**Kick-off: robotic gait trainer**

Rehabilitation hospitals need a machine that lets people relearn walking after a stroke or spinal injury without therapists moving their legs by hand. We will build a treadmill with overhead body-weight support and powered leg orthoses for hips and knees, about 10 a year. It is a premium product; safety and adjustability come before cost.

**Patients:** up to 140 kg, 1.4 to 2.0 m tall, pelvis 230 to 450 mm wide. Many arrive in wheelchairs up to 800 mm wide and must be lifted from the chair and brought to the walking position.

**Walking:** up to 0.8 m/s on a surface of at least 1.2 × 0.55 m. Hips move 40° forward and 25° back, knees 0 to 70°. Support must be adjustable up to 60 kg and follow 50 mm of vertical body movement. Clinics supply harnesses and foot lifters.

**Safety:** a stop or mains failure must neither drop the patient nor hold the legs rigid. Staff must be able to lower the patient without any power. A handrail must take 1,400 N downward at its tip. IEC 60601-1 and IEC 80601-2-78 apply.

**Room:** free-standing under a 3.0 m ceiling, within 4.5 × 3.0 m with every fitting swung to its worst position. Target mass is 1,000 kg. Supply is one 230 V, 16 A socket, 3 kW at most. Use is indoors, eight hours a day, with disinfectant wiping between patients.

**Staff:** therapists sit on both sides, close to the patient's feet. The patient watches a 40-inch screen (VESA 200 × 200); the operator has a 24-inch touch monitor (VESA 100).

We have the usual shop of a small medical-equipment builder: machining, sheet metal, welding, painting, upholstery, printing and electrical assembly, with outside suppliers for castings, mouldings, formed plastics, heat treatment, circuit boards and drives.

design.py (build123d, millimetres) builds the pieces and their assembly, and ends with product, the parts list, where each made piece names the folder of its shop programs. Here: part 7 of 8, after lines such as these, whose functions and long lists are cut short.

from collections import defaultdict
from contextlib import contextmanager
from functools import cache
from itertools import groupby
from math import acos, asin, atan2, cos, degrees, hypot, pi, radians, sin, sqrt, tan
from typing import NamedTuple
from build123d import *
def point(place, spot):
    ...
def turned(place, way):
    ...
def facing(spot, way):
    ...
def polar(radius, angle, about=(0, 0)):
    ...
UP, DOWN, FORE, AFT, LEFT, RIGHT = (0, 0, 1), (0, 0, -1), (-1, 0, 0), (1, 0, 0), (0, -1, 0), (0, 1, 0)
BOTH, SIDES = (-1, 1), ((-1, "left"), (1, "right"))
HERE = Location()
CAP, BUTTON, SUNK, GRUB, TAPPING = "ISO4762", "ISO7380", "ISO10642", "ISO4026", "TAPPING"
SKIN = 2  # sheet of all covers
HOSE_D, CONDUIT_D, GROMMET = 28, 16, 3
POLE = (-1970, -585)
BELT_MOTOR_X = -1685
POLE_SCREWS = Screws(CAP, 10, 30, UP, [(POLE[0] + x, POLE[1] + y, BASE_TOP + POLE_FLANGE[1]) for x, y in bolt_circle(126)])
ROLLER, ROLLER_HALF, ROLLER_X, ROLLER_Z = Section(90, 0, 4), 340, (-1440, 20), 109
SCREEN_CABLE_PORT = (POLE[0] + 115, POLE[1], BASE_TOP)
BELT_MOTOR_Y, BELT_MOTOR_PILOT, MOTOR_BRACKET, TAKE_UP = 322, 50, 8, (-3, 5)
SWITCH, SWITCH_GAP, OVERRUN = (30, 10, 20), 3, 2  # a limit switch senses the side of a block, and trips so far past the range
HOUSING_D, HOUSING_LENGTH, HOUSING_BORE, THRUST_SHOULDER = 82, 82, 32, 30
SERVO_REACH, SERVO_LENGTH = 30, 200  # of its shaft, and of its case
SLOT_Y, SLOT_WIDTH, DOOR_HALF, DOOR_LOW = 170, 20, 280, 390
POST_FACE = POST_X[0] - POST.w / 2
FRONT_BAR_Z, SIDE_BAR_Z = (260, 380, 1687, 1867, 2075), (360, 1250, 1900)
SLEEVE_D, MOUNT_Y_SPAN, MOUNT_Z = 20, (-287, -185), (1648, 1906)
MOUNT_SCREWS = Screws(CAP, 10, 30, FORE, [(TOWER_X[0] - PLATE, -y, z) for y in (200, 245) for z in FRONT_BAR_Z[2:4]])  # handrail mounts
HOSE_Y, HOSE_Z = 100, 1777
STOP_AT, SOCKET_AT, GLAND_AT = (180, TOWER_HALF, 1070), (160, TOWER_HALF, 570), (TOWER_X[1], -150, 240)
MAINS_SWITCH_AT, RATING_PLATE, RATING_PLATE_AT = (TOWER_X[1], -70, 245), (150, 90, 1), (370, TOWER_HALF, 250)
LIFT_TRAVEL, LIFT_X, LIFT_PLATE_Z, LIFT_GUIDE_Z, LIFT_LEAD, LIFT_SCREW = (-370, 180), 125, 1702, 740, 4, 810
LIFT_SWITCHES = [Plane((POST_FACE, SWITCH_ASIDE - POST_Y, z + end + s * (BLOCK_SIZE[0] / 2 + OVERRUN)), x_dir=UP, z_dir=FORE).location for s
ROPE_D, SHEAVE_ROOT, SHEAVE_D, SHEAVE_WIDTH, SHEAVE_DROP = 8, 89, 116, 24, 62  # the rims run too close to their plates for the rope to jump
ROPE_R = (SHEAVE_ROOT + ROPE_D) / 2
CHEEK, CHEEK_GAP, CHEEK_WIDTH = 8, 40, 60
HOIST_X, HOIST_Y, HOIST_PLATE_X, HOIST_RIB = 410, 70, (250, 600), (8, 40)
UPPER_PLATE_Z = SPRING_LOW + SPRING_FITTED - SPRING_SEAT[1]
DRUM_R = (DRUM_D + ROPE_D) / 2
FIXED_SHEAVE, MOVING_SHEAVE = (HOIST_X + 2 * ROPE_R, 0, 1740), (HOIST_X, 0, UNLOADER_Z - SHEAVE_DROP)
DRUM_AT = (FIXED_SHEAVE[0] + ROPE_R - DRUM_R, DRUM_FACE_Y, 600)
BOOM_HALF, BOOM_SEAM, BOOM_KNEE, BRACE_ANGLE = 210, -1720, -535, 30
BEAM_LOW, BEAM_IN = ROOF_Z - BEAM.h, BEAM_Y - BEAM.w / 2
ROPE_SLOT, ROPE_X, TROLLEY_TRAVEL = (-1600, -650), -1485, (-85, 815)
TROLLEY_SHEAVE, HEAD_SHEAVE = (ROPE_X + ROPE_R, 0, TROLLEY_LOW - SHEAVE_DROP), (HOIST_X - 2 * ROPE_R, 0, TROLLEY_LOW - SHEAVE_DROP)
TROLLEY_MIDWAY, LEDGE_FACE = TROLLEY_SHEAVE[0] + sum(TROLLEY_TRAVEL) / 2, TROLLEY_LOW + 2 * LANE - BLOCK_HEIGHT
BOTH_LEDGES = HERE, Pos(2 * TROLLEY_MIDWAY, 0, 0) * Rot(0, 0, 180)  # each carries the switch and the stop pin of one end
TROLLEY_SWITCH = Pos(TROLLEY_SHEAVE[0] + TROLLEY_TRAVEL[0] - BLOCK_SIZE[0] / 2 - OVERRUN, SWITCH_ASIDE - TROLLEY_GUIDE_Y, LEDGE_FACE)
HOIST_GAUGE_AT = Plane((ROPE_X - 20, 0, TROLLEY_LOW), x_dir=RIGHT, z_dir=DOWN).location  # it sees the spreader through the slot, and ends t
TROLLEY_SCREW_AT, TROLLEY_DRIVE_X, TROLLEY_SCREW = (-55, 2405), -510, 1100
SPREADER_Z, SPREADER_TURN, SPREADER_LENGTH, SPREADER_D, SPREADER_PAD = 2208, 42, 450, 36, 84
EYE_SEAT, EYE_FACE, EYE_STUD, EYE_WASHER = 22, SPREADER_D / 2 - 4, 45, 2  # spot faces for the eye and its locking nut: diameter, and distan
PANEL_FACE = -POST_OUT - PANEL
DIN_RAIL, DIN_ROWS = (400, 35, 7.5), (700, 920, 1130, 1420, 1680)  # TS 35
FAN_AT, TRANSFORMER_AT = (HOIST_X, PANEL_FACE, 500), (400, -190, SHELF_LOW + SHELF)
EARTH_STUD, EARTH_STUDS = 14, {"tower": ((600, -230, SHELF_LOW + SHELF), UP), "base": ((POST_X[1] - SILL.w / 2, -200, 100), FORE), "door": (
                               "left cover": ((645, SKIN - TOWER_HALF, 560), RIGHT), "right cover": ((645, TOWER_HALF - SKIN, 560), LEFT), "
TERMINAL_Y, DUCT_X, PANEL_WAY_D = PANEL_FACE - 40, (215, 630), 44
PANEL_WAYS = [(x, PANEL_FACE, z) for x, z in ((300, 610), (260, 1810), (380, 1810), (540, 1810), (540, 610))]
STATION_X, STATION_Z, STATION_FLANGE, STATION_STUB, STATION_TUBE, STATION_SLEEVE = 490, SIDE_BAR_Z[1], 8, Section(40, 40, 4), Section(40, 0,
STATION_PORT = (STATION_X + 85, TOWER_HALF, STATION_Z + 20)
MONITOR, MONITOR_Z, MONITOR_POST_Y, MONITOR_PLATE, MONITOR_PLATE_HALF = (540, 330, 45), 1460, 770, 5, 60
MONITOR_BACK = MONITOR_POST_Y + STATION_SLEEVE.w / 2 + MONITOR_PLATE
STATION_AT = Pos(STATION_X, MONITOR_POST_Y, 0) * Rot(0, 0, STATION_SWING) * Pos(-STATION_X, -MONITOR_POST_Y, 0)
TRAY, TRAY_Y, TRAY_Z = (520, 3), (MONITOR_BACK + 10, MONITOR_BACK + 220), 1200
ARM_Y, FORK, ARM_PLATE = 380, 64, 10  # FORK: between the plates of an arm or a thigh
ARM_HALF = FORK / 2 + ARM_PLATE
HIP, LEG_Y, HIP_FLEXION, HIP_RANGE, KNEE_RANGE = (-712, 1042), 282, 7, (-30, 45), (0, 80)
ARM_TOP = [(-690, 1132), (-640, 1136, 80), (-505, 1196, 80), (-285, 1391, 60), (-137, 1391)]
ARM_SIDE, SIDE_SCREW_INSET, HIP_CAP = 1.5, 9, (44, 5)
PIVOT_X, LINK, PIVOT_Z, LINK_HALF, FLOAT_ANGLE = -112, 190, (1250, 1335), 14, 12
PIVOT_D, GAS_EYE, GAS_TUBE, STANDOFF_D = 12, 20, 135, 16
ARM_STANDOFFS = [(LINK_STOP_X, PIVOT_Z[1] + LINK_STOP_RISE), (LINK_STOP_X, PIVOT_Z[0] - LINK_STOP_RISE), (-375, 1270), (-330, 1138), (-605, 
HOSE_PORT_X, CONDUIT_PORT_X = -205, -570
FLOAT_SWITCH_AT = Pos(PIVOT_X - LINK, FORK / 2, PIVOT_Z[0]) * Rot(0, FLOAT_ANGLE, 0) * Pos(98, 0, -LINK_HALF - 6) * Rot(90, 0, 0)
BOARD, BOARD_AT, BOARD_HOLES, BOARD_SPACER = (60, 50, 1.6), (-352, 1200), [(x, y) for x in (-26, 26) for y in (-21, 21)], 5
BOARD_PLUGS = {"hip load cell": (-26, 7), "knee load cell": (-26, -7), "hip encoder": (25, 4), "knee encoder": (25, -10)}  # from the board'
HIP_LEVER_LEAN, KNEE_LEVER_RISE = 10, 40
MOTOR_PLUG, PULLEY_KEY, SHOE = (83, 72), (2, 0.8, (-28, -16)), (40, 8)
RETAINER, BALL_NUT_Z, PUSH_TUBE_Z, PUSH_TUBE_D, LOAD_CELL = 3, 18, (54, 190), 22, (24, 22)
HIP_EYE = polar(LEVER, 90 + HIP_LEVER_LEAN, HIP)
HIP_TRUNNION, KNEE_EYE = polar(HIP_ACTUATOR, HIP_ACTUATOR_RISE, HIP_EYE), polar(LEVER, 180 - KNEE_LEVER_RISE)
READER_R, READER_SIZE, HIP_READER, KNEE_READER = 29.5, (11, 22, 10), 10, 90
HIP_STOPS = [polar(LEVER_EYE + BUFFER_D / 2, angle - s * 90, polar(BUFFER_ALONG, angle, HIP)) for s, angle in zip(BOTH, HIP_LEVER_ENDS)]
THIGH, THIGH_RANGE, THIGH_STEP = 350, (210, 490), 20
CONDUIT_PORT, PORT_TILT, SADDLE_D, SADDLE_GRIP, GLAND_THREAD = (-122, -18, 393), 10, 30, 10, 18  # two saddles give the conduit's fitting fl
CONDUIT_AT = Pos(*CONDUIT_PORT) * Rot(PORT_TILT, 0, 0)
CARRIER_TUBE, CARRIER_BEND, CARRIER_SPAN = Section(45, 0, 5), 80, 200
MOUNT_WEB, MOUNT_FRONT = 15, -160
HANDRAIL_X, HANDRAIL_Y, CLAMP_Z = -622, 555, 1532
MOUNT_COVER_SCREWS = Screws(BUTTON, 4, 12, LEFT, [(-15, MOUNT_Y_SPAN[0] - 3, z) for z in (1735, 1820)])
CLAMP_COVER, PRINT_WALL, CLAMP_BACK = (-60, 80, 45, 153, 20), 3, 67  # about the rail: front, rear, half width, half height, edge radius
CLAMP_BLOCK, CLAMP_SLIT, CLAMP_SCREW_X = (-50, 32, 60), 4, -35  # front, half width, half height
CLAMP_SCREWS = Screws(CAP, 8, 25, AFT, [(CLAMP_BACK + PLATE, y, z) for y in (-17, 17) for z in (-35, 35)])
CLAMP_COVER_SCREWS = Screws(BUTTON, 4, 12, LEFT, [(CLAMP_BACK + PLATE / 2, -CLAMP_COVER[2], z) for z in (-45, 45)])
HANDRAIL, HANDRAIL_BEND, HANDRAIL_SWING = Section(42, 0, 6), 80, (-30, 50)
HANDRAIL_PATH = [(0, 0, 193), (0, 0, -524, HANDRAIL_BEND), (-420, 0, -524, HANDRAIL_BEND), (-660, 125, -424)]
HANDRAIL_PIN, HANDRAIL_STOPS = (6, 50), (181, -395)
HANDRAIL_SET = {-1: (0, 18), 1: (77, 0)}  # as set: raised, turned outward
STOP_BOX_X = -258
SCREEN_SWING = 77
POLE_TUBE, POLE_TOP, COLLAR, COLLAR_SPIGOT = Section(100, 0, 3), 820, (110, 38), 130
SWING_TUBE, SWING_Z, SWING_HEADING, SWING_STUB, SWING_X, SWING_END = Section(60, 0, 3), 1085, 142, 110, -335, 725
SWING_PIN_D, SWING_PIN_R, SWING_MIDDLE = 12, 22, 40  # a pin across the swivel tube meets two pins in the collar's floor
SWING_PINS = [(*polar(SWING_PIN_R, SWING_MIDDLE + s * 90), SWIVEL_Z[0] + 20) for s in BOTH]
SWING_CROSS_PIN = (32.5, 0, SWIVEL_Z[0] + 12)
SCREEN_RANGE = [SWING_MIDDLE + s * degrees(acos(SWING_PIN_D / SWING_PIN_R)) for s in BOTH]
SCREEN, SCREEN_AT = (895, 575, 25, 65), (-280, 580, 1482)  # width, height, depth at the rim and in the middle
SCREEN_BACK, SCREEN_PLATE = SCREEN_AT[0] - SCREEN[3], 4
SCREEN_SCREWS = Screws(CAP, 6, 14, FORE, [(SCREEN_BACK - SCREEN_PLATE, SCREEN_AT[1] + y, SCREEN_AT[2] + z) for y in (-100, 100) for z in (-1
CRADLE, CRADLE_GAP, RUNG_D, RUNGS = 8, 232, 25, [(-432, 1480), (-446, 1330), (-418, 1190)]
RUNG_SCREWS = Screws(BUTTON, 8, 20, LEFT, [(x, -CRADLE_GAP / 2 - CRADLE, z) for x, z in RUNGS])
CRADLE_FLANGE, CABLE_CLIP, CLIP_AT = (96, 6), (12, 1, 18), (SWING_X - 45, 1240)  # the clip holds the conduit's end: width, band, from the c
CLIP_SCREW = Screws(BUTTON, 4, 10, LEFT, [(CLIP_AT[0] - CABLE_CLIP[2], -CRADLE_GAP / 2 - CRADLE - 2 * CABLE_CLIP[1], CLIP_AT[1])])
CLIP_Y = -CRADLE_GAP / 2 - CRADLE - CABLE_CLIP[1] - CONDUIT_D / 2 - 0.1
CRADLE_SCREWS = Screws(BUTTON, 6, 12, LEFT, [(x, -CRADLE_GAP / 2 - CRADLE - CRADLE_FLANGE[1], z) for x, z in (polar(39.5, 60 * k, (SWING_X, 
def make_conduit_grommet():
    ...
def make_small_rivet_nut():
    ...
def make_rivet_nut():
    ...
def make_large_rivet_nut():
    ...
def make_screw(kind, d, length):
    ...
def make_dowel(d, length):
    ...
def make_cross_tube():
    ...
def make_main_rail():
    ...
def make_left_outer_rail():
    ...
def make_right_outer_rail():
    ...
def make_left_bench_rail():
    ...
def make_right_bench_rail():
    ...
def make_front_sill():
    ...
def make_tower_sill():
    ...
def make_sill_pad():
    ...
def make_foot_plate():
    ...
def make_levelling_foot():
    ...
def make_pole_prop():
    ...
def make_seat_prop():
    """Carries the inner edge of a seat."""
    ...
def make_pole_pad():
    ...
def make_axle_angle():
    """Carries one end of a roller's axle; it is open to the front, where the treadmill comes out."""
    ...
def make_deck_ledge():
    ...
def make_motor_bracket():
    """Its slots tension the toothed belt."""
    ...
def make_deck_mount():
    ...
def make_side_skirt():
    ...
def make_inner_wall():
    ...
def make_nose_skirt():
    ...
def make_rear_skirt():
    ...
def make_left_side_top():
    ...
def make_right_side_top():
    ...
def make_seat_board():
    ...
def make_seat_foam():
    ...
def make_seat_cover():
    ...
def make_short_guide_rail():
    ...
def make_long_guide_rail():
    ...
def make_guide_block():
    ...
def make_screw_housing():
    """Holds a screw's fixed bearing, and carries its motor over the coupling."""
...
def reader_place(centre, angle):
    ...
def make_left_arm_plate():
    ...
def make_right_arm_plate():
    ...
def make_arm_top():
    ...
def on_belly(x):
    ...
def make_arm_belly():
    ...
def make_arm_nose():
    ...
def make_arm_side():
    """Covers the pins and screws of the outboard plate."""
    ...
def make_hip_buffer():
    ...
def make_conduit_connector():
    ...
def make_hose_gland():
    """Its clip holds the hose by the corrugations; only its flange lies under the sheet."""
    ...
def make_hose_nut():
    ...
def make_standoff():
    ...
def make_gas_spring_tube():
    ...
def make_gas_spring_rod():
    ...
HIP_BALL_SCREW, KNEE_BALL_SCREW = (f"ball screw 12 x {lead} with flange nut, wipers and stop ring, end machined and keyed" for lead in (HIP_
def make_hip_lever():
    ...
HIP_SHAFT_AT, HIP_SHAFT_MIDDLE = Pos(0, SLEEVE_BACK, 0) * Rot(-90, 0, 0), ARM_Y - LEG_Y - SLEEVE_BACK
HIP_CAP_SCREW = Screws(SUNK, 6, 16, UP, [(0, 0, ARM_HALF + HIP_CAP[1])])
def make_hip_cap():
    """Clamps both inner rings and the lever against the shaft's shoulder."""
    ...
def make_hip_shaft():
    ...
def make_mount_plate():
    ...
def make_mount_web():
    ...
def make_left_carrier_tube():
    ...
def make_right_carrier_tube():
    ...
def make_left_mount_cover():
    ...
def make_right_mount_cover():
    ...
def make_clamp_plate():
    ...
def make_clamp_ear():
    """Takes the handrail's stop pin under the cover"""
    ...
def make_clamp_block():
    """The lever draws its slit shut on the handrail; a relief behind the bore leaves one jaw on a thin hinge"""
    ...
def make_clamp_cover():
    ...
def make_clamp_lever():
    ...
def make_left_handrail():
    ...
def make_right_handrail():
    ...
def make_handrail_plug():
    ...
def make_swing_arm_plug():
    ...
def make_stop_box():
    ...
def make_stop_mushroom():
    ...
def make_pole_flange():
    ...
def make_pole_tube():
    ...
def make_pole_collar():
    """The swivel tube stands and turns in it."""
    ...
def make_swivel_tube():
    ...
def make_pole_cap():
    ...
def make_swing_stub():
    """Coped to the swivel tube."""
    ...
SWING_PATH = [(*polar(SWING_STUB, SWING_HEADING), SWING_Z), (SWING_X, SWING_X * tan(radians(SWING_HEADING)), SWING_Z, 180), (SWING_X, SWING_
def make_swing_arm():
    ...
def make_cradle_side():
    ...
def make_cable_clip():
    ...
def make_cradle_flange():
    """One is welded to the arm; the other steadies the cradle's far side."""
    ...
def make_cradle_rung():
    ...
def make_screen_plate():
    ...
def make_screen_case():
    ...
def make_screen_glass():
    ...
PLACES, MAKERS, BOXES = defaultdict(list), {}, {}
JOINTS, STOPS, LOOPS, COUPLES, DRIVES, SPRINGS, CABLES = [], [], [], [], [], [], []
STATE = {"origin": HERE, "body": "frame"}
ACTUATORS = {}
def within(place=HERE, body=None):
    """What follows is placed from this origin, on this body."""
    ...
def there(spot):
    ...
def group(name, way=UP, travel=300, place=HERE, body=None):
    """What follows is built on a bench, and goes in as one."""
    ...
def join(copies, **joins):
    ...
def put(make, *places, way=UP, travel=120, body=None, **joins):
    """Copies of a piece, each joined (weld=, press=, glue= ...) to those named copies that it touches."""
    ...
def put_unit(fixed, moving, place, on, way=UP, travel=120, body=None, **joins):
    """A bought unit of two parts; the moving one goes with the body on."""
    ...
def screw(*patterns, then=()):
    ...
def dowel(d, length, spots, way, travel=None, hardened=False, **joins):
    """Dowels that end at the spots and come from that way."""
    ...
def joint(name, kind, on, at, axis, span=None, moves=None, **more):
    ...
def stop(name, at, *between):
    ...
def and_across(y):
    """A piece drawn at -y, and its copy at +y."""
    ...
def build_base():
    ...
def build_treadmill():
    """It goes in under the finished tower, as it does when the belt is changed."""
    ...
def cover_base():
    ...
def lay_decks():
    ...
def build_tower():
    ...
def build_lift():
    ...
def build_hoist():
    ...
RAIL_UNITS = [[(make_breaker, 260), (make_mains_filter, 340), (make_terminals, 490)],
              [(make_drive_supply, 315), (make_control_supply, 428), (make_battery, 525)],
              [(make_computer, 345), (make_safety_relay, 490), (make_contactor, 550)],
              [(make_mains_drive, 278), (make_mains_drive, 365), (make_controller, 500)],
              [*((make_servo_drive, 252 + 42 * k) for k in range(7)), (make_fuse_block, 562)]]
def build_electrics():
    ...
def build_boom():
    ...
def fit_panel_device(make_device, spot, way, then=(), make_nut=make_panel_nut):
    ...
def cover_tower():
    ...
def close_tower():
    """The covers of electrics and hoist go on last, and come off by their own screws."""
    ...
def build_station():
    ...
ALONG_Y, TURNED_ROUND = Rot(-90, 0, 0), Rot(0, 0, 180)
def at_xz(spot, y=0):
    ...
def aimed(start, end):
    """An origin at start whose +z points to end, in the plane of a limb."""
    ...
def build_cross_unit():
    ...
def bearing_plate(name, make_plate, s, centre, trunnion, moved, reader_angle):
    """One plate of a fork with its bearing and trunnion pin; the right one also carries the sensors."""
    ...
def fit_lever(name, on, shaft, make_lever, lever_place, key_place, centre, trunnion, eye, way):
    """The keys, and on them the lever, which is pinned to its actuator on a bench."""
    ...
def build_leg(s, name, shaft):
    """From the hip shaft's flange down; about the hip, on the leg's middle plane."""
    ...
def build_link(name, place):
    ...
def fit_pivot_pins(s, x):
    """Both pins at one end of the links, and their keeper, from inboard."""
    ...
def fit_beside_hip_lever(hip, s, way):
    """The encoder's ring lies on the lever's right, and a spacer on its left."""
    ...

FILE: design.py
def build_arm(s, name):
    arm, upper, lower, gas_tube, gas_rod, slider = (f"{name} {part}" for part in ("arm", "float", "lower link", "gas tube", "gas rod", "width"))
    rear, fore = ([(x, z) for z in PIVOT_Z] for x in (PIVOT_X, PIVOT_X - LINK))
    hip, outboard, flexed, plate_of = f"{name} hip", (0, s, 0), Rot(0, HIP_FLEXION, 0), {-1: make_left_arm_plate, 1: make_right_arm_plate}
    with within(Pos(0, s * ARM_Y, 0), arm):
        with group(arm, FORE, 200):
            plates, inner_ring = bearing_plate(f"{arm} inboard plate", plate_of[-s], -s, HIP, HIP_TRUNNION, hip, HIP_READER)
            standoffs = put(make_standoff, *(at_xz(spot) * ALONG_Y for spot in ARM_STANDOFFS), way=outboard)
            screw(plate_screws(ARM_STANDOFFS).both_sides()[s < 0])
            pins = dowel(PIVOT_D, 80, [(x, s * 40, z) for x, z in HIP_STOPS], outboard, 20, hardened=True, press=plates)
            buffers = put(make_hip_buffer, *(at_xz(spot) * ALONG_Y for spot in HIP_STOPS), way=outboard, travel=80)
            with within(at_xz(HIP) * flexed, hip):
                shaft = put(make_hip_shaft, Rot(0, 0, 90 - s * 90) * Pos(0, -HIP_SHAFT_MIDDLE, 0) * ALONG_Y, way=(0, -s, 0), travel=100, press=inner_ring)
            fit_beside_hip_lever(hip, -s, outboard)
            lever = fit_lever(hip, arm, shaft, make_hip_lever, Rot(0, -HIP_LEVER_LEAN, 0), flexed, HIP, HIP_TRUNNION, HIP_EYE, outboard)
            fit_beside_hip_lever(hip, s, outboard)
            with group(f"{name} parallelogram", outboard, 100):
                links = build_link(lower, at_xz(rear[0]) * TURNED_ROUND)
                gas = put_unit(make_gas_spring_tube, make_gas_spring_rod, aimed(fore[1], rear[0]), gas_rod, body=gas_tube)
                links += build_link(upper, at_xz(fore[1]))
            plate, outer_ring = bearing_plate(f"{arm} outboard plate", plate_of[s], s, HIP, HIP_TRUNNION, hip, HIP_READER)
            join(shaft, press=outer_ring)
            join(pins, press=plate)
            screw(plate_screws(ARM_STANDOFFS).both_sides()[s > 0])
            fit_pivot_pins(s, PIVOT_X - LINK)
            put(make_arm_side, and_across(ARM_HALF + ARM_SIDE / 2)[s > 0], way=outboard)
            with within(at_xz(HIP) * Rot(-s * 90, 0, 0), hip):
                put(make_hip_cap)
                screw(HIP_CAP_SCREW)
            with group(f"{arm} top", UP, 120):
                put(make_arm_top)
                with within(Pos(HOSE_PORT_X, 0, ARM_TOP[-1][1] + SKIN)):
                    put(make_hose_gland, way=DOWN, travel=40)
                    put(make_hose_nut, travel=40)
            with group(f"{arm} belly", DOWN, 120):
                under = ARM_BELLY_SCREWS[1].way
                put(make_arm_belly)
                fit_panel_device(make_conduit_connector, Vector(on_belly(CONDUIT_PORT_X)) + Vector(under) * SKIN, under)
            put(make_arm_nose, way=FORE)
            screw(*ARM_TOP_SCREWS, *ARM_BELLY_SCREWS, *ARM_NOSE_SCREWS, ARM_SIDE_SCREWS.both_sides()[s > 0])
        with within(body=slider):
            fit_pivot_pins(s, PIVOT_X)
        joint(upper, "hinge", slider, (PIVOT_X, 0, PIVOT_Z[1]), RIGHT, (-FLOAT_ANGLE, FLOAT_ANGLE))
        SPRINGS.append({"copy": gas[1], "from": [slider, there((PIVOT_X, 0, PIVOT_Z[0]))], "to": [arm, there((fore[1][0], 0, fore[1][1]))]})
        joint(arm, "hinge", upper, (fore[1][0], 0, fore[1][1]), RIGHT)
        joint(lower, "hinge", slider, (PIVOT_X, 0, PIVOT_Z[0]), RIGHT)
        joint(gas_rod, "hinge", slider, (PIVOT_X, 0, PIVOT_Z[0]), RIGHT)
        joint(gas_tube, "slide", gas_rod, (PIVOT_X, 0, PIVOT_Z[0]), turned(aimed(rear[0], fore[1]), UP))
        for body, (x, z) in ((lower, fore[0]), (gas_tube, fore[1])):
            LOOPS.append({"between": [body, arm], "at": there((x, 0, z)), "axis": list(RIGHT)})
        stop(upper, -FLOAT_ANGLE, links[1], standoffs[0])
        stop(upper, FLOAT_ANGLE, links[0], standoffs[1])
    with within(at_xz(HIP, s * LEG_Y) * flexed):
        build_leg(s, name, shaft)
    for angle, buffer in zip(HIP_RANGE, buffers):
        stop(hip, angle - HIP_FLEXION, lever[0], buffer)


def build_handrail(s, name):
    rail, (raised, swung) = f"{name} handrail", HANDRAIL_SET[s]
    clamp_at, outboard, k = Pos(HANDRAIL_X, s * HANDRAIL_Y, CLAMP_Z), (0, s, 0), s > 0
    flip = Rot(180, 0, 0) if k else HERE
    with group(f"{name} carrier", FORE):
        plate = put(make_mount_plate, Pos(0, 0, FRONT_BAR_Z[2] + FRONT_BAR_Z[3]) * flip if k else HERE)
        web = put(make_mount_web, and_across(-MOUNT_Y_SPAN[0] - MOUNT_WEB / 2)[k], way=FORE, weld=plate)
        tubes = put((make_left_carrier_tube, make_right_carrier_tube)[k], HERE, Pos(0, 0, -CARRIER_SPAN), way=outboard, travel=40, weld=web)
        put(make_clamp_ear, clamp_at, way=FORE, weld=put(make_clamp_plate, clamp_at, way=FORE, travel=60, weld=tubes))
    screw(MOUNT_SCREWS.both_sides()[k])
    put((make_left_mount_cover, make_right_mount_cover)[k], way=FORE, travel=170)
    screw(MOUNT_COVER_SCREWS.both_sides()[k])
    with within(clamp_at):
        clamp = put(make_clamp_block, flip, way=FORE)
        screw(CLAMP_SCREWS)
        put(make_clamp_cover, flip, way=FORE, travel=150)
        screw(*CLAMP_COVER_SCREWS.both_sides())
        cover = f"Clamp cover-{k + 1}"
        put(make_clamp_lever, Pos(CLAMP_SCREW_X, s * CLAMP_BLOCK[1], 0) * Rot(0, (25, 135)[k], 0) * Rot(-s * 90, 0, 0), way=outboard, travel=60)
        with within(Pos(0, 0, raised) * Rot(0, 0, -s * swung), rail):
            bar = put((make_left_handrail, make_right_handrail)[k], way=DOWN, travel=360 + raised)
            top, knee, tip = (Vector(x, -s * y, z) for x, y, z, *_ in (HANDRAIL_PATH[0], *HANDRAIL_PATH[-2:]))
            for spot, way in ((top, UP), (tip, tuple((tip - knee).normalized()))):
                put(make_handrail_plug, facing(spot, way), way=way, travel=20, press=bar)
            stops = dowel(*HANDRAIL_PIN, [(0, s * HANDRAIL_PIN[1] / 2, z) for z in HANDRAIL_STOPS], outboard, press=bar)
            if k:
                put_unit(make_stop_box, make_stop_mushroom, Pos(STOP_BOX_X, 0, HANDRAIL_PATH[1][2]), rail, travel=60, clamp=bar)
        span = [way * (HANDRAIL_PIN[0] / 2 + CLAMP_COVER[3]) - z - raised for way, z in zip((1, -1), HANDRAIL_STOPS)]
        # no stop ends the turn: listed is what stays clear of legs and tower
        joint(rail, "turn-slide", "frame", (0, 0, 0), UP, range={"slide": span, "turn": sorted(-s * (angle - swung) for angle in HANDRAIL_SWING)}, holds_by=clamp + bar)
    for end, head in zip(span, stops):
        stop(f"{rail}.slide", end, head, cover)

def build_screen():
    with within(Pos(*POLE, 0)):
        with group("pole"):
            pole = put(make_pole_tube, weld=put(make_pole_flange))
    screw(POLE_SCREWS)
    with within(Pos(*POLE, 0)):
        with group("pole collar", UP, 150):
            collar = put(make_pole_collar)
            pins = dowel(SWING_PIN_D, 45, [(x, y, z - 45) for x, y, z in SWING_PINS], DOWN, hardened=True, press=collar)
        join(collar, glue=pole)
        with group("screen", UP, 170, Rot(0, 0, SCREEN_SWING), "screen"):
            swivel = put(make_swivel_tube)
            heading = Rot(0, 0, SWING_HEADING)
            stub = put(make_swing_stub, Pos(0, 0, SWING_Z) * heading, way=turned(heading, AFT), weld=swivel)
            arm = put(make_swing_arm, way=turned(heading, AFT), weld=stub)
            with within(Pos(0, SCREEN_AT[1], 0)):
                put(make_cradle_flange, way=RIGHT, travel=300, weld=arm)
            with group("cradle", RIGHT, 300):
                plate = put(make_screen_plate)
                put(make_cradle_side, *(Pos(0, SCREEN_AT[1], 0) * across for across in and_across((CRADLE_GAP + CRADLE) / 2)), way=FORE, weld=plate)
            with within(Pos(0, SCREEN_AT[1], 0)):
                put(make_cradle_flange, and_across(CRADLE_GAP / 2 + CRADLE + CRADLE_FLANGE[1] / 2)[1], way=RIGHT, travel=40)
                for screws in CRADLE_SCREWS.both_sides():
                    for x, y, z in screws.spots:
                        screw(screws._replace(spots=[(x, y, z)]), then=[Vector(x - SWING_X, 0, z - SWING_Z) * 8])
            put(make_swing_arm_plug, facing(SWING_PATH[-1], RIGHT), way=RIGHT, travel=20, press=arm)
            with within(Pos(0, SCREEN_AT[1], 0)):
                put(make_cradle_rung, *(at_xz(spot) for spot in RUNGS), way=FORE)
                screw(*RUNG_SCREWS.both_sides())
                put(make_cable_clip, way=LEFT, travel=30)
                screw(CLIP_SCREW)
            put(make_pole_cap, glue=swivel)
            head = dowel(SWING_PIN_D, 65, [SWING_CROSS_PIN], AFT, hardened=True, press=swivel)
            put_unit(make_screen_case, make_screen_glass, HERE, "screen", AFT)
            screw(SCREEN_SCREWS)
        joint("screen", "hinge", "frame", (0, 0, POLE_TOP), UP, [end - SCREEN_SWING for end in SCREEN_RANGE], lifts_off=True)
    for end, pin in zip(SCREEN_RANGE, pins):
        stop("screen", end - SCREEN_SWING, head[0], pin)


EARTH = "#b5c21e rubber"


def run(body, radius, *corners):
    """Where a cable is led on one body: along the corners, which it rounds."""
    spots = [Vector(spot) for spot, _ in groupby(there(corner) for corner in corners)]
    ways = [(b - a).normalized() for a, b in zip(spots, spots[1:])]
    stations = [(spots[0], ways[0])]
    for before, spot, after, come, go in zip(spots, spots[1:], spots[2:], ways, ways[1:]):
        room = [(spot - end).length * (0.9 if end in (spots[0], spots[-1]) else 0.5) for end in (before, after)]
        back = min(radius * tan(radians(come.get_angle(go)) / 2), *room)
        for station in ((spot - come * back, come), (spot + go * back, go)):
            if (station[0] - stations[-1][0]).length > 1:
                stations.append(station)
    return [[body, [round(v, 1) for v in spot], [round(v, 3) for v in way]] for spot, way in stations + [(spots[-1], ways[-1])]]


def cable(d, *runs, finish="black rubber"):
    CABLES.append({"d": d, "finish": finish, "through": [station for stations in runs for station in stations]})


def lead(d, *corners, body="frame", finish="black rubber"):
    cable(d, run(body, 3.5 * d, *corners), finish=finish)


def coil(about, radius, z0, z1, first, turns):
    """Corners of a winding about an upright; eight to a turn."""
    count = round(8 * abs(turns))
    return [(*polar(radius / cos(pi / 8), first + 360 * turns * k / count, about), z0 + (z1 - z0) * k / count) for k in range(count + 1)]


def socket(piece, number, s, along=0):
    """The plug on the top (s = 1) or bottom row of a unit on the panel, and the place where its cable turns."""
    box = BOXES[f"{piece}-{number}"]
    x, z = box.center().X + along, box.max.Z if s > 0 else box.min.Z
    row = next(row for at, row in zip(DIN_ROWS, RAIL_UNITS) if abs(at - box.center().Z) < 1)
    reach = max(BOXES[f"{make.piece}-1"].size.Z for make, _ in row) / 2
    return [(x, TERMINAL_Y, z), (x, TERMINAL_Y, box.center().Z + s * (reach + 26))]


def down_duct(start, x, z):
    return [*start, (x, TERMINAL_Y, start[-1][2]), (x, TERMINAL_Y, z)]


def through_panel(start, number, dx=0, dz=0):
    """From a socket to the inside of the tower, by one of the panel's ways."""
    x, _, z = PANEL_WAYS[number]
    near = abs(start[-1][2] - z) < 60
    duct = [start[0], (*start[0][:2], z + dz)] if near else down_duct(start, DUCT_X[x > HOIST_X] + dx, z + dz)
    return [*duct, (x + dx, TERMINAL_Y, z + dz), (x + dx, -230, z + dz)]


def under_base(start, lane):
    """From a socket down the duct, under the left main rail and forward beside it."""
    return [*down_duct(start, DUCT_X[0] + lane, 43), (DUCT_X[0] + lane, -600 - lane, 43), (160, -600 - lane, 75)]


def wire_panel():
    links = [(8, ("Breaker", 1, 1), ("Mains filter", 1, 1), None), (6, ("Terminals", 1, 1, -20), ("Control supply", 1, -1), None), (6, ("Control supply", 1, 1), ("Battery", 1, 1, -30), None),
             (8, ("Terminals", 1, 1, 40), ("Contactor", 1, -1, 8), 620), (8, ("Contactor", 1, 1, 8), ("Drive supply", 1, -1), 600),
             *((8, ("Drive supply", 1, 1, 10 * s), ("Fuse block", 1, 1, 10 * s), DUCT_X[1] + 10 + 5 * s) for s in BOTH),
             *((8, ("Fuse block", 1, -1, 8 * k - 32), ("Servo drive", k, -1), None) for k in range(1, 8)),
             *((4, ("Servo drive", k, 1, 7), ("Servo drive", k + 1, 1, -7), None) for k in range(1, 7)),
             (5, ("Battery", 1, 1, -15), ("Safety relay", 1, -1, -12), None), (5, ("Battery", 1, 1, -45), ("Mains drive", 2, -1, 8), 459),
             (4, ("Safety relay", 1, 1, -6), ("Mains drive", 2, -1, -20), None), (4, ("Safety relay", 1, 1, 6), ("Servo drive", 7, 1, 7), 620),
             (4, ("Mains drive", 2, -1, -28), ("Mains drive", 1, -1, 28), None), (5, ("Mains drive", 2, -1, -10), ("Mains drive", 1, -1, 14), None), (5, ("Mains drive", 2, 1, 8), ("Mains drive", 1, 1, -8), None),
             (8, ("Contactor", 1, 1, -8), ("Mains drive", 2, -1, 20), None), (8, ("Mains drive", 2, 1, -20), ("Mains drive", 1, 1, 20), None),
             (5, ("Battery", 1, 1), ("Computer", 1, -1), None), (5, ("Battery", 1, 1, 30), ("Controller", 1, -1, 60), 610), (5, ("Computer", 1, 1, 80), ("Controller", 1, -1, -60), None),
             (5, ("Safety relay", 1, 1, -12), ("Controller", 1, -1, -22), None), (5, ("Safety relay", 1, 1, 12), ("Contactor", 1, 1), None), (5, ("Controller", 1, 1, -60), ("Mains drive", 2, 1, 20), None),
             (4, ("Controller", 1, 1, -40), ("Servo drive", 7, -1, 8), None), *((4, ("Servo drive", k, -1, 7), ("Servo drive", k + 1, -1, -7), None) for k in range(1, 7))]
    for d, a, b, duct in links:
        start, end = socket(*a), socket(*b)
        middle = max(start[1][2], end[1][2]) if a[2] == b[2] > 0 else (start[1][2] + end[1][2]) / 2
        lead(d, *([*down_duct(start, duct, end[1][2]), *end[::-1]] if duct else [start[0], (*start[0][:2], middle), (*end[0][:2], middle), end[0]]), finish="grey rubber")
    x, y, z = GLAND_AT
    _, switch_y, switch_z = MAINS_SWITCH_AT
    lead(11, (x - 45, switch_y, switch_z), (x - 110, switch_y, switch_z), (x - 110, y, z), (x + 110, y, z), (x + 190, y, 6), (x + 460, y - 25, 6), finish="white rubber")
    lead(11, *through_panel(socket("Breaker", 1, -1), 0, -10), (290, -100, 610), (x - 35, switch_y, 560), (x - 35, switch_y, switch_z + 10), finish="white rubber")
    x, y, z = TRANSFORMER_AT
    lead(8, *through_panel(socket("Mains filter", 1, -1), 0, 10), (x - 50, y, 610), (x - 50, y, z + 100))
    lead(8, *through_panel(socket("Terminals", 1, -1, 40), 4, -10), (x + 50, y, 610), (x + 50, y, z + 100))
    lead(3, *down_duct(socket("Control supply", 1, -1, 20), DUCT_X[1], FAN_AT[2]), (FAN_AT[0] + 90, PANEL_FACE - 12, FAN_AT[2]), (FAN_AT[0] + 60, PANEL_FACE - 12, FAN_AT[2]))


def wire_earth():
    """From the star point to the tower's stud, and on to the base, to each cover that comes off and to the plinth that takes the mains."""
    tip = {name: Vector(spot) + Vector(way) * EARTH_STUD for name, (spot, way) in EARTH_STUDS.items()}
    lead(4, *through_panel(socket("Terminals", 1, -1, 60), 4, 10, -12), (600, -230, 598), tip["tower"], finish=EARTH)
    ways = {"base": [(648, -215, 440), (648, -215, 300), (620, -200, 250)], "door": [(660, -200, 540)], "left cover": [(640, -230, 440), (640, -400, 440)], "right cover": [(640, -200, 440), (640, 400, 440)],
            "plinth": [(648, -236, 430), (648, -370, 430), (645, -370, 260)]}
    for name, way in ways.items():
        lead(4, tip["tower"], tip["tower"] + (0, 0, 28), *way, tip[name] + Vector(EARTH_STUDS[name][1]) * 26, tip[name], finish=EARTH)


def wire_tower():
    x, _, z = DRUM_AT
    lead(10, *under_base(socket("Mains drive", 1, -1), 0), (-1480, -600, 75), (-1560, -560, 43), (-1560, -380, 43), (BELT_MOTOR_X, -150, ROLLER_Z), (BELT_MOTOR_X, BELT_MOTOR_Y - 285, ROLLER_Z))
    lead(10, *through_panel(socket("Mains drive", 2, -1), 4, 10, 10), (630, -160, 620), (630, 270, z), (x + 40, 270, z))
    lead(8, *through_panel(socket("Servo drive", 5, 1), 2, 10, 10), (215, -90, 1820), (215, 0, 1960), (LIFT_X + 25, 0, 1960))
    y, z = TROLLEY_SCREW_AT
    lead(8, *through_panel(socket("Servo drive", 6, 1), 3, -12), (528, -90, 1810), (528, -90, z), (-110, -90, z), (-180, y, z), (TROLLEY_DRIVE_X + HOUSING_LENGTH + SERVO_LENGTH, y, z))
    lead(8, *through_panel(socket("Servo drive", 7, 1), 3, 12), (HOIST_X, -110, 1780), (HOIST_X, -110, 1585), (HOIST_X, -25, 1585))
    x, _, z = FIXED_SHEAVE
    lead(4, *through_panel(socket("Controller", 1, 1, 60), 3, 0, -14), (x, -120, z), (x, -CHEEK_GAP / 2 - CHEEK - 16, z))
    cable(4, run("frame", 14, *through_panel(socket("Controller", 1, 1, 50), 3, 0, 14), (348, -140, 1790), (348, -140, 1250)),
          run("preload", 14, (348, -70, UPPER_PLATE_Z + 31), (348, -32, UPPER_PLATE_Z + 31)))
    for k, (x, y, z) in enumerate(place.position for place in LIFT_SWITCHES):
        lead(4, *through_panel(socket("Controller", 1, -1, 10 * k), 0, 0, 14 - 28 * k), (185, -220, 640), (185, -220, z), (x - 10, -220, z), (x - 10, y + 5, z))

    def along_boom(k):
        """From the controller up the tower, and forward under the trolley's drive web."""
        y = 6 * k - 78
        return [*through_panel(socket("Controller", 1, 1, 40 - 6 * k), 3, 6 * k - 6, 6), (540, y, 1816), (540, y, BEAM_LOW + 4), (BOOM_KNEE - 5, y, BEAM_LOW + 4)]

    for k, (x, y, z) in enumerate((ledge * TROLLEY_SWITCH).position for ledge in BOTH_LEDGES):
        s = 1 if y > 0 else -1
        lead(4, *along_boom(k), (x, s * 35, BEAM_LOW + 4), (x, s * 35, z + 10), (x, y - s * 5, z + 10))
    x, _, z = HOIST_GAUGE_AT.position
    cable(4, run("frame", 14, *along_boom(2), (TROLLEY_MIDWAY, 55, BEAM_LOW + 4), (TROLLEY_MIDWAY - 60, 55, BEAM_LOW + 4)),  # a spiral lead from here on
          run("trolley", 14, (x + 140, 55, z - 40), (x + 60, 55, z - 11), (x, 55, z - 11), (x, 14, z - 11)))
    for k, (x, y, z) in enumerate((STOP_AT, SOCKET_AT)):
        lead(5, *through_panel(socket("Safety relay", 1, -1, 10 * k), 0, 14 * k, 8), (205 + 10 * k, -150, 630), (205 + 10 * k, 350, 630), (205 + 10 * k, 350, z), (x, 380, z), (x, y - 45, z))
    x, _, z = STATION_PORT
    y = MONITOR_POST_Y
    with within(STATION_AT):
        ends = [run("station", 18, *corners) for corners in ([(x, y - 50, 1300), (x, y - 40, 1380), (x, MONITOR_BACK, 1380)],
                [(x, y - 50, 1258), (x, TRAY_Y[0] + 20, 1258), (x, TRAY_Y[0] + 50, TRAY_Z + TRAY[1] + 22)],
                [(x, y - 50, 1160), (520, y, 870), (STATION_X - 160, TRAY_Y[1], 830), (STATION_X - 160, TRAY_Y[1], TRAY_Z - 210)])]
    for k, (source, end) in enumerate(zip((("Computer", 1, 1, 0), ("Computer", 1, 1, 20), ("Controller", 1, -1, 30), ("Battery", 1, -1, 30)), ends + ends[:1])):
        cable(5, run("frame", 18, *through_panel(socket(*source), 4, 0, 7 * k - 14), (612 + 8 * k, -180, 680), (612 + 8 * k, -180, 1320), (612 + 8 * k, 350, 1320), (x, 410, z), (x, 560, z)), end)
    box_top = Vector(HANDRAIL_X + STOP_BOX_X + 32, HANDRAIL_Y, CLAMP_Z + HANDRAIL_SET[1][0] + HANDRAIL_PATH[1][2] + 45)
    cable(4, run("frame", 14, *through_panel(socket("Safety relay", 1, 1), 1, 0, -14), (200, -180, 1790), (200, SLOT_Y, HOSE_Z), (-190, SLOT_Y, HOSE_Z), (-250, HANDRAIL_Y - 28, 1677), (-490, HANDRAIL_Y - 28, 1432), (-520, HANDRAIL_Y - 50, 1370)),
          run("right handrail", 14, box_top + (190, -30, 30), box_top + (60, 0, 0), box_top), finish="white rubber")


def wire_screen():
    x, y = POLE
    foot = coil(POLE, 92, 196, 205, 20, 1) + coil(POLE, 72, 212, 232, 65, 1.75)
    mouth = (DUCT_X[0] - 18, TERMINAL_Y, 500)
    in_base = run("frame", 56, *under_base([mouth], -18), (*SCREEN_CABLE_PORT[:2], 75), (*SCREEN_CABLE_PORT[:2], 190), *foot, *coil(POLE, 60, 270, 780, 20, 2), (x + 68, y + 40, 860))
    with within(Pos(*POLE, 0) * Rot(0, 0, SCREEN_SWING)):
        recess_y, recess_z, (clip_x, clip_z), clip_y = SCREEN_AT[1] - SCREEN[0] / 2 + 150, SCREEN_AT[2], CLIP_AT, SCREEN_AT[1] + CLIP_Y
        on_arm = run("screen", 70, (*polar(50, SWING_HEADING - 50), 980), (*polar(90, SWING_HEADING), SWING_Z - 40), (SWING_X, 262, SWING_Z - 40), (SWING_X - 25, 380, SWING_Z - 42), (SWING_X - 60, 430, SWING_Z),
                     (clip_x, clip_y, clip_z - 60), (clip_x, clip_y, clip_z + CABLE_CLIP[0] / 2))
        to_screen = run("screen", 45, (clip_x, clip_y, clip_z + 15), (clip_x, clip_y, 1320), (clip_x, recess_y - 40, 1385), (clip_x, recess_y - 40, recess_z), (clip_x, recess_y, recess_z), (SCREEN_BACK + 26, recess_y, recess_z))
    cable(CONDUIT_D, in_base, on_arm, finish="#8d9096 plastic")
    for source in (("Computer", 1, -1, -80), ("Terminals", 1, -1, -50)):
        cable(6, run("frame", 20, *down_duct(socket(*source), mouth[0], mouth[2] + 10)), in_base, on_arm, to_screen)


def on_actuator(name, radius, *corners):
    """Along an actuator's case."""
    with within(STATE["origin"].inverse() * ACTUATORS[name][0]):
        return run(f"{name} actuator", radius, *corners)


def to_motor(name):
    x, z = MOTOR_PLUG
    return on_actuator(name, 24, (x + 4, 0, -12), (x + 4, 0, 30), (x, 0, z - 12), (x, 0, z))


def to_load_cell(name):
    """Clipped to the motor's end; from there a spiral lead follows the rod"""
    place, out = ACTUATORS[name]
    z = PUSH_TUBE_Z[1] + 10
    with within(STATE["origin"].inverse() * place * out):
        on_rod = run(f"{name} rod", 10, (34, 0, z - 25), (34, 0, z), (LOAD_CELL[0] / 2 + 4, 0, z))
    return on_actuator(name, 10, (88, 22, -12), (88, 22, 20), (72, 22, 96), (34, 0, 100), (34, 0, 120)), on_rod


def wire_leg(s, name):
    arm, thigh, hip, knee, y = f"{name} arm", f"{name} thigh", f"{name} hip", f"{name} knee", s * ARM_Y
    on_leg, top = at_xz(HIP, s * LEG_Y) * Rot(0, HIP_FLEXION, 0) * Pos(0, 0, -THIGH), ARM_TOP[-1][1]
    hose = [run("frame", 90, (POST_FACE, s * HOSE_Y, HOSE_Z), (-95, s * HOSE_Y, HOSE_Z), (-95, s * 160, 1600)),
            run(arm, 90, (-280, s * 170, 1400), (-400, s * 190, 1330), (-330, s * 290, 1500), (HOSE_PORT_X, y, 1510), (HOSE_PORT_X, y, top + 15))]
    under, (px, py, _) = Vector(ARM_BELLY_SCREWS[1].way), CONDUIT_PORT
    above, gripped, below = (point(CONDUIT_AT, (0, 0, z)) for z in (50, -SADDLE_GRIP, -45))
    port = Vector(on_belly(CONDUIT_PORT_X)) + (0, y, 0)
    conduit = [run(arm, 55, port, port + under * 130, (-660, s * 385, 860))]
    with within(on_leg):
        conduit.append(run(thigh, 55, (-60, s * 85, 250), (-130, s * 75, 400), (px, (py + s * 70) / 2, 490), above, gripped))
        in_cover = [[run(thigh, 24, gripped, below, (-178, -5, 335), (-183, 0, 300)), to_motor(knee)],
                    [run(thigh, 14, gripped, below, (-182, 22, 335), (-184, 22, 305)), *to_load_cell(knee)],
                    [run(thigh, 14, gripped, below, (-192, 26, 325), (-182, 28, 180), (-142, 26, 100), (-138, 26, 45), (-40, 26, READER_R), (-READER_SIZE[1] / 2, 26, READER_R))]]
    cable(HOSE_D, *hose, run(arm, 0, (HOSE_PORT_X, y, top + 10), (HOSE_PORT_X, y, top - 2)), finish="black plastic")
    cable(CONDUIT_D, *conduit, finish="#8d9096 plastic")
    with within(Pos(0, y, 0)):
        def from_hose(dy, *on):
            """Along the rear of the hose's fitting, over the upper link, and down in front of both."""
            return run(arm, 25, (HOSE_PORT_X + 2, 0, top + 30), (HOSE_PORT_X + HOSE_D / 2, dy / 10, top - 9), (-283, dy, top - 6), (-348, dy, 1327), *on)

        def under_motor(dy):
            return [(-348, dy, 1170), (-372, dy, 1098), (-410, dy, 1071), (-500, dy, 1064)]

        x, z = BOARD_AT
        board_y, mouth = FORK / 2 - BOARD_SPACER - BOARD[2] - 3, port - (0, y, 0)
        to_port = [(-530, 0, 1095), mouth - under * 48, mouth - under * 8]
        switch_tip = point(FLOAT_SWITCH_AT, (0, 0, SWITCH[2]))
        in_arm = [[from_hose(0, *under_motor(0)[:2], (-395, 0, 1083)), to_motor(hip)], [from_hose(-20, *under_motor(-20), *to_port), *conduit, *in_cover[0]],
                  [from_hose(14, (x, board_y, z + 50), (x, board_y, z + 20))], [from_hose(-10, (-348, -10, 1195), (-240, -10, 1195), (switch_tip[0], -10, switch_tip[2]), switch_tip)]]

        def from_board(plug, dy, *on):
            dx, dz = BOARD_PLUGS[plug]
            return run(arm, 9, (x + dx, board_y, z + dz), (x + dx, 8 - dz / 2, z + dz), (x + dx, 8 - dz / 2, z - 30), (x + dx / 3, dy, z - 55), under_motor(dy)[1], *on)

        cable(3, from_board("hip load cell", -22, (-395, -22, 1081)), *to_load_cell(hip))
        cable(3, from_board("hip encoder", 27, *under_motor(27)[2:], (-560, 27, 1080), (-625, 27, 1080), *(point(reader_place(HIP, HIP_READER), (out + READER_SIZE[0] / 2, -7, 5)) for out in (25, 0))))
        to_knee = [from_board(plug, dy, *under_motor(dy)[2:], *to_port) for plug, dy in (("knee load cell", 14), ("knee encoder", 18))]
    sources = ((8, "Servo drive", 2 + s, 1), (8, "Servo drive", 3 + s, 1), (6.5, "Controller", 1, 1, 15 + 10 * s), (4, "Controller", 1, 1, -10 + 5 * s))
    for k, ((d, *source), inside) in enumerate(zip(sources, in_arm)):
        in_tower = run("frame", 24, *through_panel(socket(*source), 1 + (s > 0), 9 * k - 13), (190, s * HOSE_Y, HOSE_Z), (POST_FACE + 10, s * HOSE_Y, HOSE_Z))
        cable(d, in_tower, hose[0], hose[1][:-1], *inside)
    for from_plug, inside in zip(to_knee, in_cover[1:]):
        cable(3, from_plug, *conduit, *inside)


def reeve_rope():
    (fx, _, fz), (mx, _, mz), (hx, _, hz), r = FIXED_SHEAVE, MOVING_SHEAVE, HEAD_SHEAVE, ROPE_R
    x, _, z = DRUM_AT
    with within(Pos(x, 0, z) * Rot(90, 0, 0)):
        on_drum = run("frame", DRUM_R, *coil((0, 0), DRUM_R, 38, 0, 22.5, 4.875))
    cable(ROPE_D, on_drum, run("frame", r, (fx + r, 0, z + 60), (fx + r, 0, fz + r), (fx - r, 0, fz + r), (fx - r, 0, fz - 60)),
          run("unloader", r, (mx + r, 0, mz + 60), (mx + r, 0, mz - r), (mx - r, 0, mz - r), (mx - r, 0, mz + 60)),
          run("frame", r, (hx + r, 0, hz - 60), (hx + r, 0, hz + r), (hx - 60, 0, hz + r)), run("trolley", r, (ROPE_X + 120, 0, hz + r), (ROPE_X, 0, hz + r), (ROPE_X, 0, hz - 1)))
    cable(ROPE_D, [["trolley", [ROPE_X, 0, hz], DOWN], ["hoist", [ROPE_X, 0, SPREADER_Z + EYE_FACE + 43], DOWN]])


def build():
    build_base()
    cover_base()
    build_tower()
    build_lift()
    build_hoist()
    build_electrics()
    build_boom()
    cover_tower()
    build_treadmill()
    lay_decks()
    build_station()
    build_cross_unit()
    for s, name in SIDES:
        build_arm(s, name)
        build_handrail(s, name)
        wire_leg(s, name)
    build_screen()
    close_tower()
    wire_panel()
    wire_earth()
    wire_tower()
    wire_screen()
    reeve_rope()


PATIENT_KG = 140
GAIT = [(28, 6), (8, 10), (-10, 12), (24, 62)]  # hip and knee at heel strike, mid-stance, the end of stance and mid-swing


def stride(k):
    """A quarter of the gait cycle; the pelvis and the unloader bounce with each step."""
    move = {"belt": 260 * (k + 1), "unloader": (28, 12)[k % 2], "preload": (-22, -38)[k % 2]}
    for s, name in SIDES:
        hip, knee = GAIT[(k + 1 + s) % len(GAIT)]
        move.update({f"{name} hip": hip - HIP_FLEXION, f"{name} knee": knee, f"{name} float": (-4, 4)[k % 2]})
    return {"move": move, "seconds": 0.5, "steady": True}


if __name__ == "__main__":
    build()
    assembly = Compound(children=[
        *[at * make_cross_tube() for at in PLACES["Cross tube"]],  # Cross tube
        *[at * make_main_rail() for at in PLACES["Main rail"]],  # Main rail
        *[at * make_left_outer_rail() for at in PLACES["Left outer rail"]],  # Left outer rail
        *[at * make_right_outer_rail() for at in PLACES["Right outer rail"]],  # Right outer rail
        *[at * make_left_bench_rail() for at in PLACES["Left bench rail"]],  # Left bench rail
        *[at * make_right_bench_rail() for at in PLACES["Right bench rail"]],  # Right bench rail
        *[at * make_front_sill() for at in PLACES["Front sill"]],  # Front sill
        *[at * make_tower_sill() for at in PLACES["Tower sill"]],  # Tower sill
        *[at * make_sill_pad() for at in PLACES["Sill pad"]],  # Sill pad
        *[at * make_earth_stud() for at in PLACES["Earth stud"]],  # Earth stud
        *[at * make_foot_plate() for at in PLACES["Foot plate"]],  # Foot plate
        *[at * make_pole_prop() for at in PLACES["Pole prop"]],  # Pole prop
        *[at * make_pole_pad() for at in PLACES["Pole pad"]],  # Pole pad
        *[at * make_seat_prop() for at in PLACES["Seat prop"]],  # Seat prop
        *[at * make_axle_angle() for at in PLACES["Axle angle"]],  # Axle angle
        *[at * make_deck_ledge() for at in PLACES["Deck ledge"]],  # Deck ledge
        *[at * make_motor_bracket() for at in PLACES["Motor bracket"]],  # Motor bracket
        *[at * make_levelling_foot() for at in PLACES["Levelling foot"]],  # Levelling foot
        *[at * make_rivet_nut() for at in PLACES["Rivet nut"]],  # Rivet nut
        *[at * make_large_rivet_nut() for at in PLACES["Large rivet nut"]],  # Large rivet nut
        *[at * make_dowel(12, 30) for at in PLACES["Dowel 12x30"]],  # Dowel 12x30
        *[at * make_deck_mount() for at in PLACES["Deck mount"]],  # Deck mount
        *[at * make_left_side_top() for at in PLACES["Left side top"]],  # Left side top
        *[at * make_side_skirt() for at in PLACES["Side skirt"]],  # Side skirt
        *[at * make_inner_wall() for at in PLACES["Inner wall"]],  # Inner wall
        *[at * make_nose_skirt() for at in PLACES["Nose skirt"]],  # Nose skirt
        *[at * make_conduit_grommet() for at in PLACES["Conduit grommet"]],  # Conduit grommet
        *[at * make_rear_skirt() for at in PLACES["Rear skirt"]],  # Rear skirt
        *[at * make_seat_board() for at in PLACES["Seat board"]],  # Seat board
        *[at * make_seat_foam() for at in PLACES["Seat foam"]],  # Seat foam
        *[at * make_seat_cover() for at in PLACES["Seat cover"]],  # Seat cover
        *[at * make_screw(TAPPING, 4.2, 16) for at in PLACES["Tapping screw 4.2x16"]],  # Tapping screw 4.2x16
        *[at * make_right_side_top() for at in PLACES["Right side top"]],  # Right side top
        *[at * make_screw(BUTTON, 5, 12) for at in PLACES["Button screw M5x12"]],  # Button screw M5x12
        *[at * make_tower_foot() for at in PLACES["Tower foot"]],  # Tower foot
        *[at * make_front_post() for at in PLACES["Front post"]],  # Front post

        *[at * make_head_plate() for at in PLACES["Head plate"]],  # Head plate
        *[at * make_guide_pad() for at in PLACES["Guide pad"]],  # Guide pad
        *[at * make_lift_stop() for at in PLACES["Lift stop"]],  # Lift stop
        *[at * make_side_bar() for at in PLACES["Side bar"]],  # Side bar
        *[at * make_rear_post() for at in PLACES["Rear post"]],  # Rear post
        *[at * make_front_bar() for at in PLACES["Front bar"]],  # Front bar
        *[at * make_mount_bar() for at in PLACES["Mount bar"]],  # Mount bar
        *[at * make_thread_sleeve() for at in PLACES["Thread sleeve"]],  # Thread sleeve
        *[at * make_brace_bar() for at in PLACES["Brace bar"]],  # Brace bar
        *[at * make_lift_drive_plate() for at in PLACES["Lift drive plate"]],  # Lift drive plate
        *[at * make_shelf() for at in PLACES["Shelf"]],  # Shelf
        *[at * make_hoist_plate() for at in PLACES["Hoist plate"]],  # Hoist plate
        *[at * make_hoist_rib() for at in PLACES["Hoist rib"]],  # Hoist rib
        *[at * make_float_stop() for at in PLACES["Float stop"]],  # Float stop
        *[at * make_tie_bar() for at in PLACES["Tie bar"]],  # Tie bar
        *[at * make_sheave_shelf() for at in PLACES["Sheave shelf"]],  # Sheave shelf
        *[at * make_load_pin_cheek() for at in PLACES["Load pin cheek"]],  # Load pin cheek
        *[at * make_station_stub() for at in PLACES["Station stub"]],  # Station stub
        *[at * make_station_pad() for at in PLACES["Station pad"]],  # Station pad
        *[at * make_screw(CAP, 16, 40) for at in PLACES["Cap screw M16x40"]],  # Cap screw M16x40
        *[at * make_float_buffer() for at in PLACES["Float buffer"]],  # Float buffer
        *[at * make_short_guide_rail() for at in PLACES["Short guide rail"]],  # Short guide rail
        *[at * make_screw(CAP, 5, 20) for at in PLACES["Cap screw M5x20"]],  # Cap screw M5x20
        *[at * make_guide_block() for at in PLACES["Guide block"]],  # Guide block
        *[at * make_limit_switch() for at in PLACES["Limit switch"]],  # Limit switch
        *[at * make_screw(CAP, 3, 25) for at in PLACES["Cap screw M3x25"]],  # Cap screw M3x25
        *[at * make_carriage_plate() for at in PLACES["Carriage plate"]],  # Carriage plate
        *[at * make_carriage_fin() for at in PLACES["Carriage fin"]],  # Carriage fin
        *[at * make_lift_nut_plate() for at in PLACES["Lift nut plate"]],  # Lift nut plate
        *[at * make_lead_nut() for at in PLACES["Lead nut"]],  # Lead nut
        *[at * make_screw(CAP, 5, 16) for at in PLACES["Cap screw M5x16"]],  # Cap screw M5x16
        *[at * make_lift_screw() for at in PLACES["Lift screw"]],  # Lift screw
        *[at * make_thrust_bearing_outer() for at in PLACES["Thrust bearing outer"]],  # Thrust bearing outer
        *[at * make_thrust_bearing_inner() for at in PLACES["Thrust bearing inner"]],  # Thrust bearing inner
        *[at * make_tab_washer() for at in PLACES["Tab washer"]],  # Tab washer
        *[at * make_locknut() for at in PLACES["Locknut"]],  # Locknut
        *[at * make_coupling() for at in PLACES["Coupling"]],  # Coupling
        *[at * make_screw(GRUB, 4, 6) for at in PLACES["Set screw M4x6"]],  # Set screw M4x6
        *[at * make_screw_housing() for at in PLACES["Screw housing"]],  # Screw housing
        *[at * make_geared_servo() for at in PLACES["Geared servo"]],  # Geared servo
        *[at * make_geared_servo_shaft() for at in PLACES["Geared servo shaft"]],  # Geared servo shaft
        *[at * make_screw(CAP, 5, 100) for at in PLACES["Cap screw M5x100"]],  # Cap screw M5x100
        *[at * make_winch_motor() for at in PLACES["Winch motor"]],  # Winch motor
        *[at * make_winch_output() for at in PLACES["Winch output"]],  # Winch output
        *[at * make_screw(CAP, 8, 25) for at in PLACES["Cap screw M8x25"]],  # Cap screw M8x25
        *[at * make_rope_drum() for at in PLACES["Rope drum"]],  # Rope drum
        *[at * make_unloader_head() for at in PLACES["Unloader head"]],  # Unloader head
        *[at * make_unloader_rod() for at in PLACES["Unloader rod"]],  # Unloader rod
        *[at * make_screw(CAP, 10, 40) for at in PLACES["Cap screw M10x40"]],  # Cap screw M10x40
        *[at * make_rod_collar() for at in PLACES["Rod collar"]],  # Rod collar
        *[at * make_screw(GRUB, 6, 6) for at in PLACES["Set screw M6x6"]],  # Set screw M6x6
        *[at * make_preload_slide() for at in PLACES["Preload slide"]],  # Preload slide
        *[at * make_rod_bush() for at in PLACES["Rod bush"]],  # Rod bush
        *[at * make_unloader_nut() for at in PLACES["Unloader nut"]],  # Unloader nut
        *[at * make_screw(CAP, 6, 25) for at in PLACES["Cap screw M6x25"]],  # Cap screw M6x25
        *[at * make_spring_gauge() for at in PLACES["Spring gauge"]],  # Spring gauge
        *[at * make_screw(CAP, 4, 30) for at in PLACES["Cap screw M4x30"]],  # Cap screw M4x30
        *[at * make_unloader_spring() for at in PLACES["Unloader spring"]],  # Unloader spring
        *[at * make_sheave_slide() for at in PLACES["Sheave slide"]],  # Sheave slide
        *[at * make_keeper_cheek() for at in PLACES["Keeper cheek"]],  # Keeper cheek
        *[at * make_sheave() for at in PLACES["Sheave"]],  # Sheave
        *[at * make_sheave_bearing_outer() for at in PLACES["Sheave bearing outer"]],  # Sheave bearing outer
        *[at * make_sheave_bearing_inner() for at in PLACES["Sheave bearing inner"]],  # Sheave bearing inner
        *[at * make_sheave_stub() for at in PLACES["Sheave stub"]],  # Sheave stub
        *[at * make_screw(CAP, 12, 75) for at in PLACES["Cap screw M12x75"]],  # Cap screw M12x75
        *[at * make_sheave_nut() for at in PLACES["Sheave nut"]],  # Sheave nut
        *[at * make_screw(CAP, 6, 65) for at in PLACES["Cap screw M6x65"]],  # Cap screw M6x65
        *[at * make_keeper_nut() for at in PLACES["Keeper nut"]],  # Keeper nut
        *[at * make_rod_foot() for at in PLACES["Rod foot"]],  # Rod foot
        *[at * make_unloader_screw() for at in PLACES["Unloader screw"]],  # Unloader screw
        *[at * make_unloader_servo() for at in PLACES["Unloader servo"]],  # Unloader servo
        *[at * make_unloader_servo_shaft() for at in PLACES["Unloader servo shaft"]],  # Unloader servo shaft
        *[at * make_screw(CAP, 8, 30) for at in PLACES["Cap screw M8x30"]],  # Cap screw M8x30
        *[at * make_load_pin_spacer() for at in PLACES["Load pin spacer"]],  # Load pin spacer
        *[at * make_rope_load_pin() for at in PLACES["Rope load pin"]],  # Rope load pin
        *[at * make_screw(CAP, 6, 14) for at in PLACES["Cap screw M6x14"]],  # Cap screw M6x14
        *[at * make_transformer() for at in PLACES["Transformer"]],  # Transformer
        *[at * make_screw(CAP, 10, 110) for at in PLACES["Cap screw M10x110"]],  # Cap screw M10x110
        *[at * make_electrics_panel() for at in PLACES["Electrics panel"]],  # Electrics panel
        *[at * make_panel_grommet() for at in PLACES["Panel grommet"]],  # Panel grommet
        *[at * make_small_rivet_nut() for at in PLACES["Small rivet nut"]],  # Small rivet nut
        *[at * make_din_rail() for at in PLACES["Din rail"]],  # Din rail
        *[at * make_fan() for at in PLACES["Fan"]],  # Fan
        *[at * make_screw(CAP, 4, 35) for at in PLACES["Cap screw M4x35"]],  # Cap screw M4x35
        *[at * make_breaker() for at in PLACES["Breaker"]],  # Breaker
        *[at * make_mains_filter() for at in PLACES["Mains filter"]],  # Mains filter
        *[at * make_terminals() for at in PLACES["Terminals"]],  # Terminals
        *[at * make_drive_supply() for at in PLACES["Drive supply"]],  # Drive supply
        *[at * make_control_supply() for at in PLACES["Control supply"]],  # Control supply
        *[at * make_battery() for at in PLACES["Battery"]],  # Battery
        *[at * make_computer() for at in PLACES["Computer"]],  # Computer
        *[at * make_safety_relay() for at in PLACES["Safety relay"]],  # Safety relay
        *[at * make_contactor() for at in PLACES["Contactor"]],  # Contactor
        *[at * make_mains_drive() for at in PLACES["Mains drive"]],  # Mains drive
        *[at * make_controller() for at in PLACES["Controller"]],  # Controller
        *[at * make_servo_drive() for at in PLACES["Servo drive"]],  # Servo drive
        *[at * make_fuse_block() for at in PLACES["Fuse block"]],  # Fuse block
        *[at * make_screw(CAP, 6, 16) for at in PLACES["Cap screw M6x16"]],  # Cap screw M6x16
        *[at * make_boom_flange() for at in PLACES["Boom flange"]],  # Boom flange
        *[at * make_boom_beam() for at in PLACES["Boom beam"]],  # Boom beam
        *[at * make_boom_brace() for at in PLACES["Boom brace"]],  # Boom brace
        *[at * make_brace_plate() for at in PLACES["Brace plate"]],  # Brace plate
        *[at * make_trolley_drive_web() for at in PLACES["Trolley drive web"]],  # Trolley drive web
        *[at * make_nose_web() for at in PLACES["Nose web"]],  # Nose web
        *[at * make_guide_ledge() for at in PLACES["Guide ledge"]],  # Guide ledge
        *[at * make_head_sheave_plate() for at in PLACES["Head sheave plate"]],  # Head sheave plate
        *[at * make_sheave_cheek() for at in PLACES["Sheave cheek"]],  # Sheave cheek
        *[at * make_journal_bush() for at in PLACES["Journal bush"]],  # Journal bush
        *[at * make_long_guide_rail() for at in PLACES["Long guide rail"]],  # Long guide rail
        *[at * make_dowel(12, 50) for at in PLACES["Hardened dowel 12x50"]],  # Hardened dowel 12x50
        *[at * make_trolley_plate() for at in PLACES["Trolley plate"]],  # Trolley plate
        *[at * make_trolley_nut_plate() for at in PLACES["Trolley nut plate"]],  # Trolley nut plate
        *[at * make_hoist_sensor() for at in PLACES["Hoist sensor"]],  # Hoist sensor
        *[at * make_screw(CAP, 5, 14) for at in PLACES["Cap screw M5x14"]],  # Cap screw M5x14
        *[at * make_trolley_screw() for at in PLACES["Trolley screw"]],  # Trolley screw
        *[at * make_screw(CAP, 16, 35) for at in PLACES["Cap screw M16x35"]],  # Cap screw M16x35
        *[at * make_screw(CAP, 10, 25) for at in PLACES["Cap screw M10x25"]],  # Cap screw M10x25
        *[at * make_spreader_bar() for at in PLACES["Spreader bar"]],  # Spreader bar
        *[at * make_spreader_pad() for at in PLACES["Spreader pad"]],  # Spreader pad
        *[at * make_rope_eye() for at in PLACES["Rope eye"]],  # Rope eye
        *[at * make_eye_washer() for at in PLACES["Eye washer"]],  # Eye washer
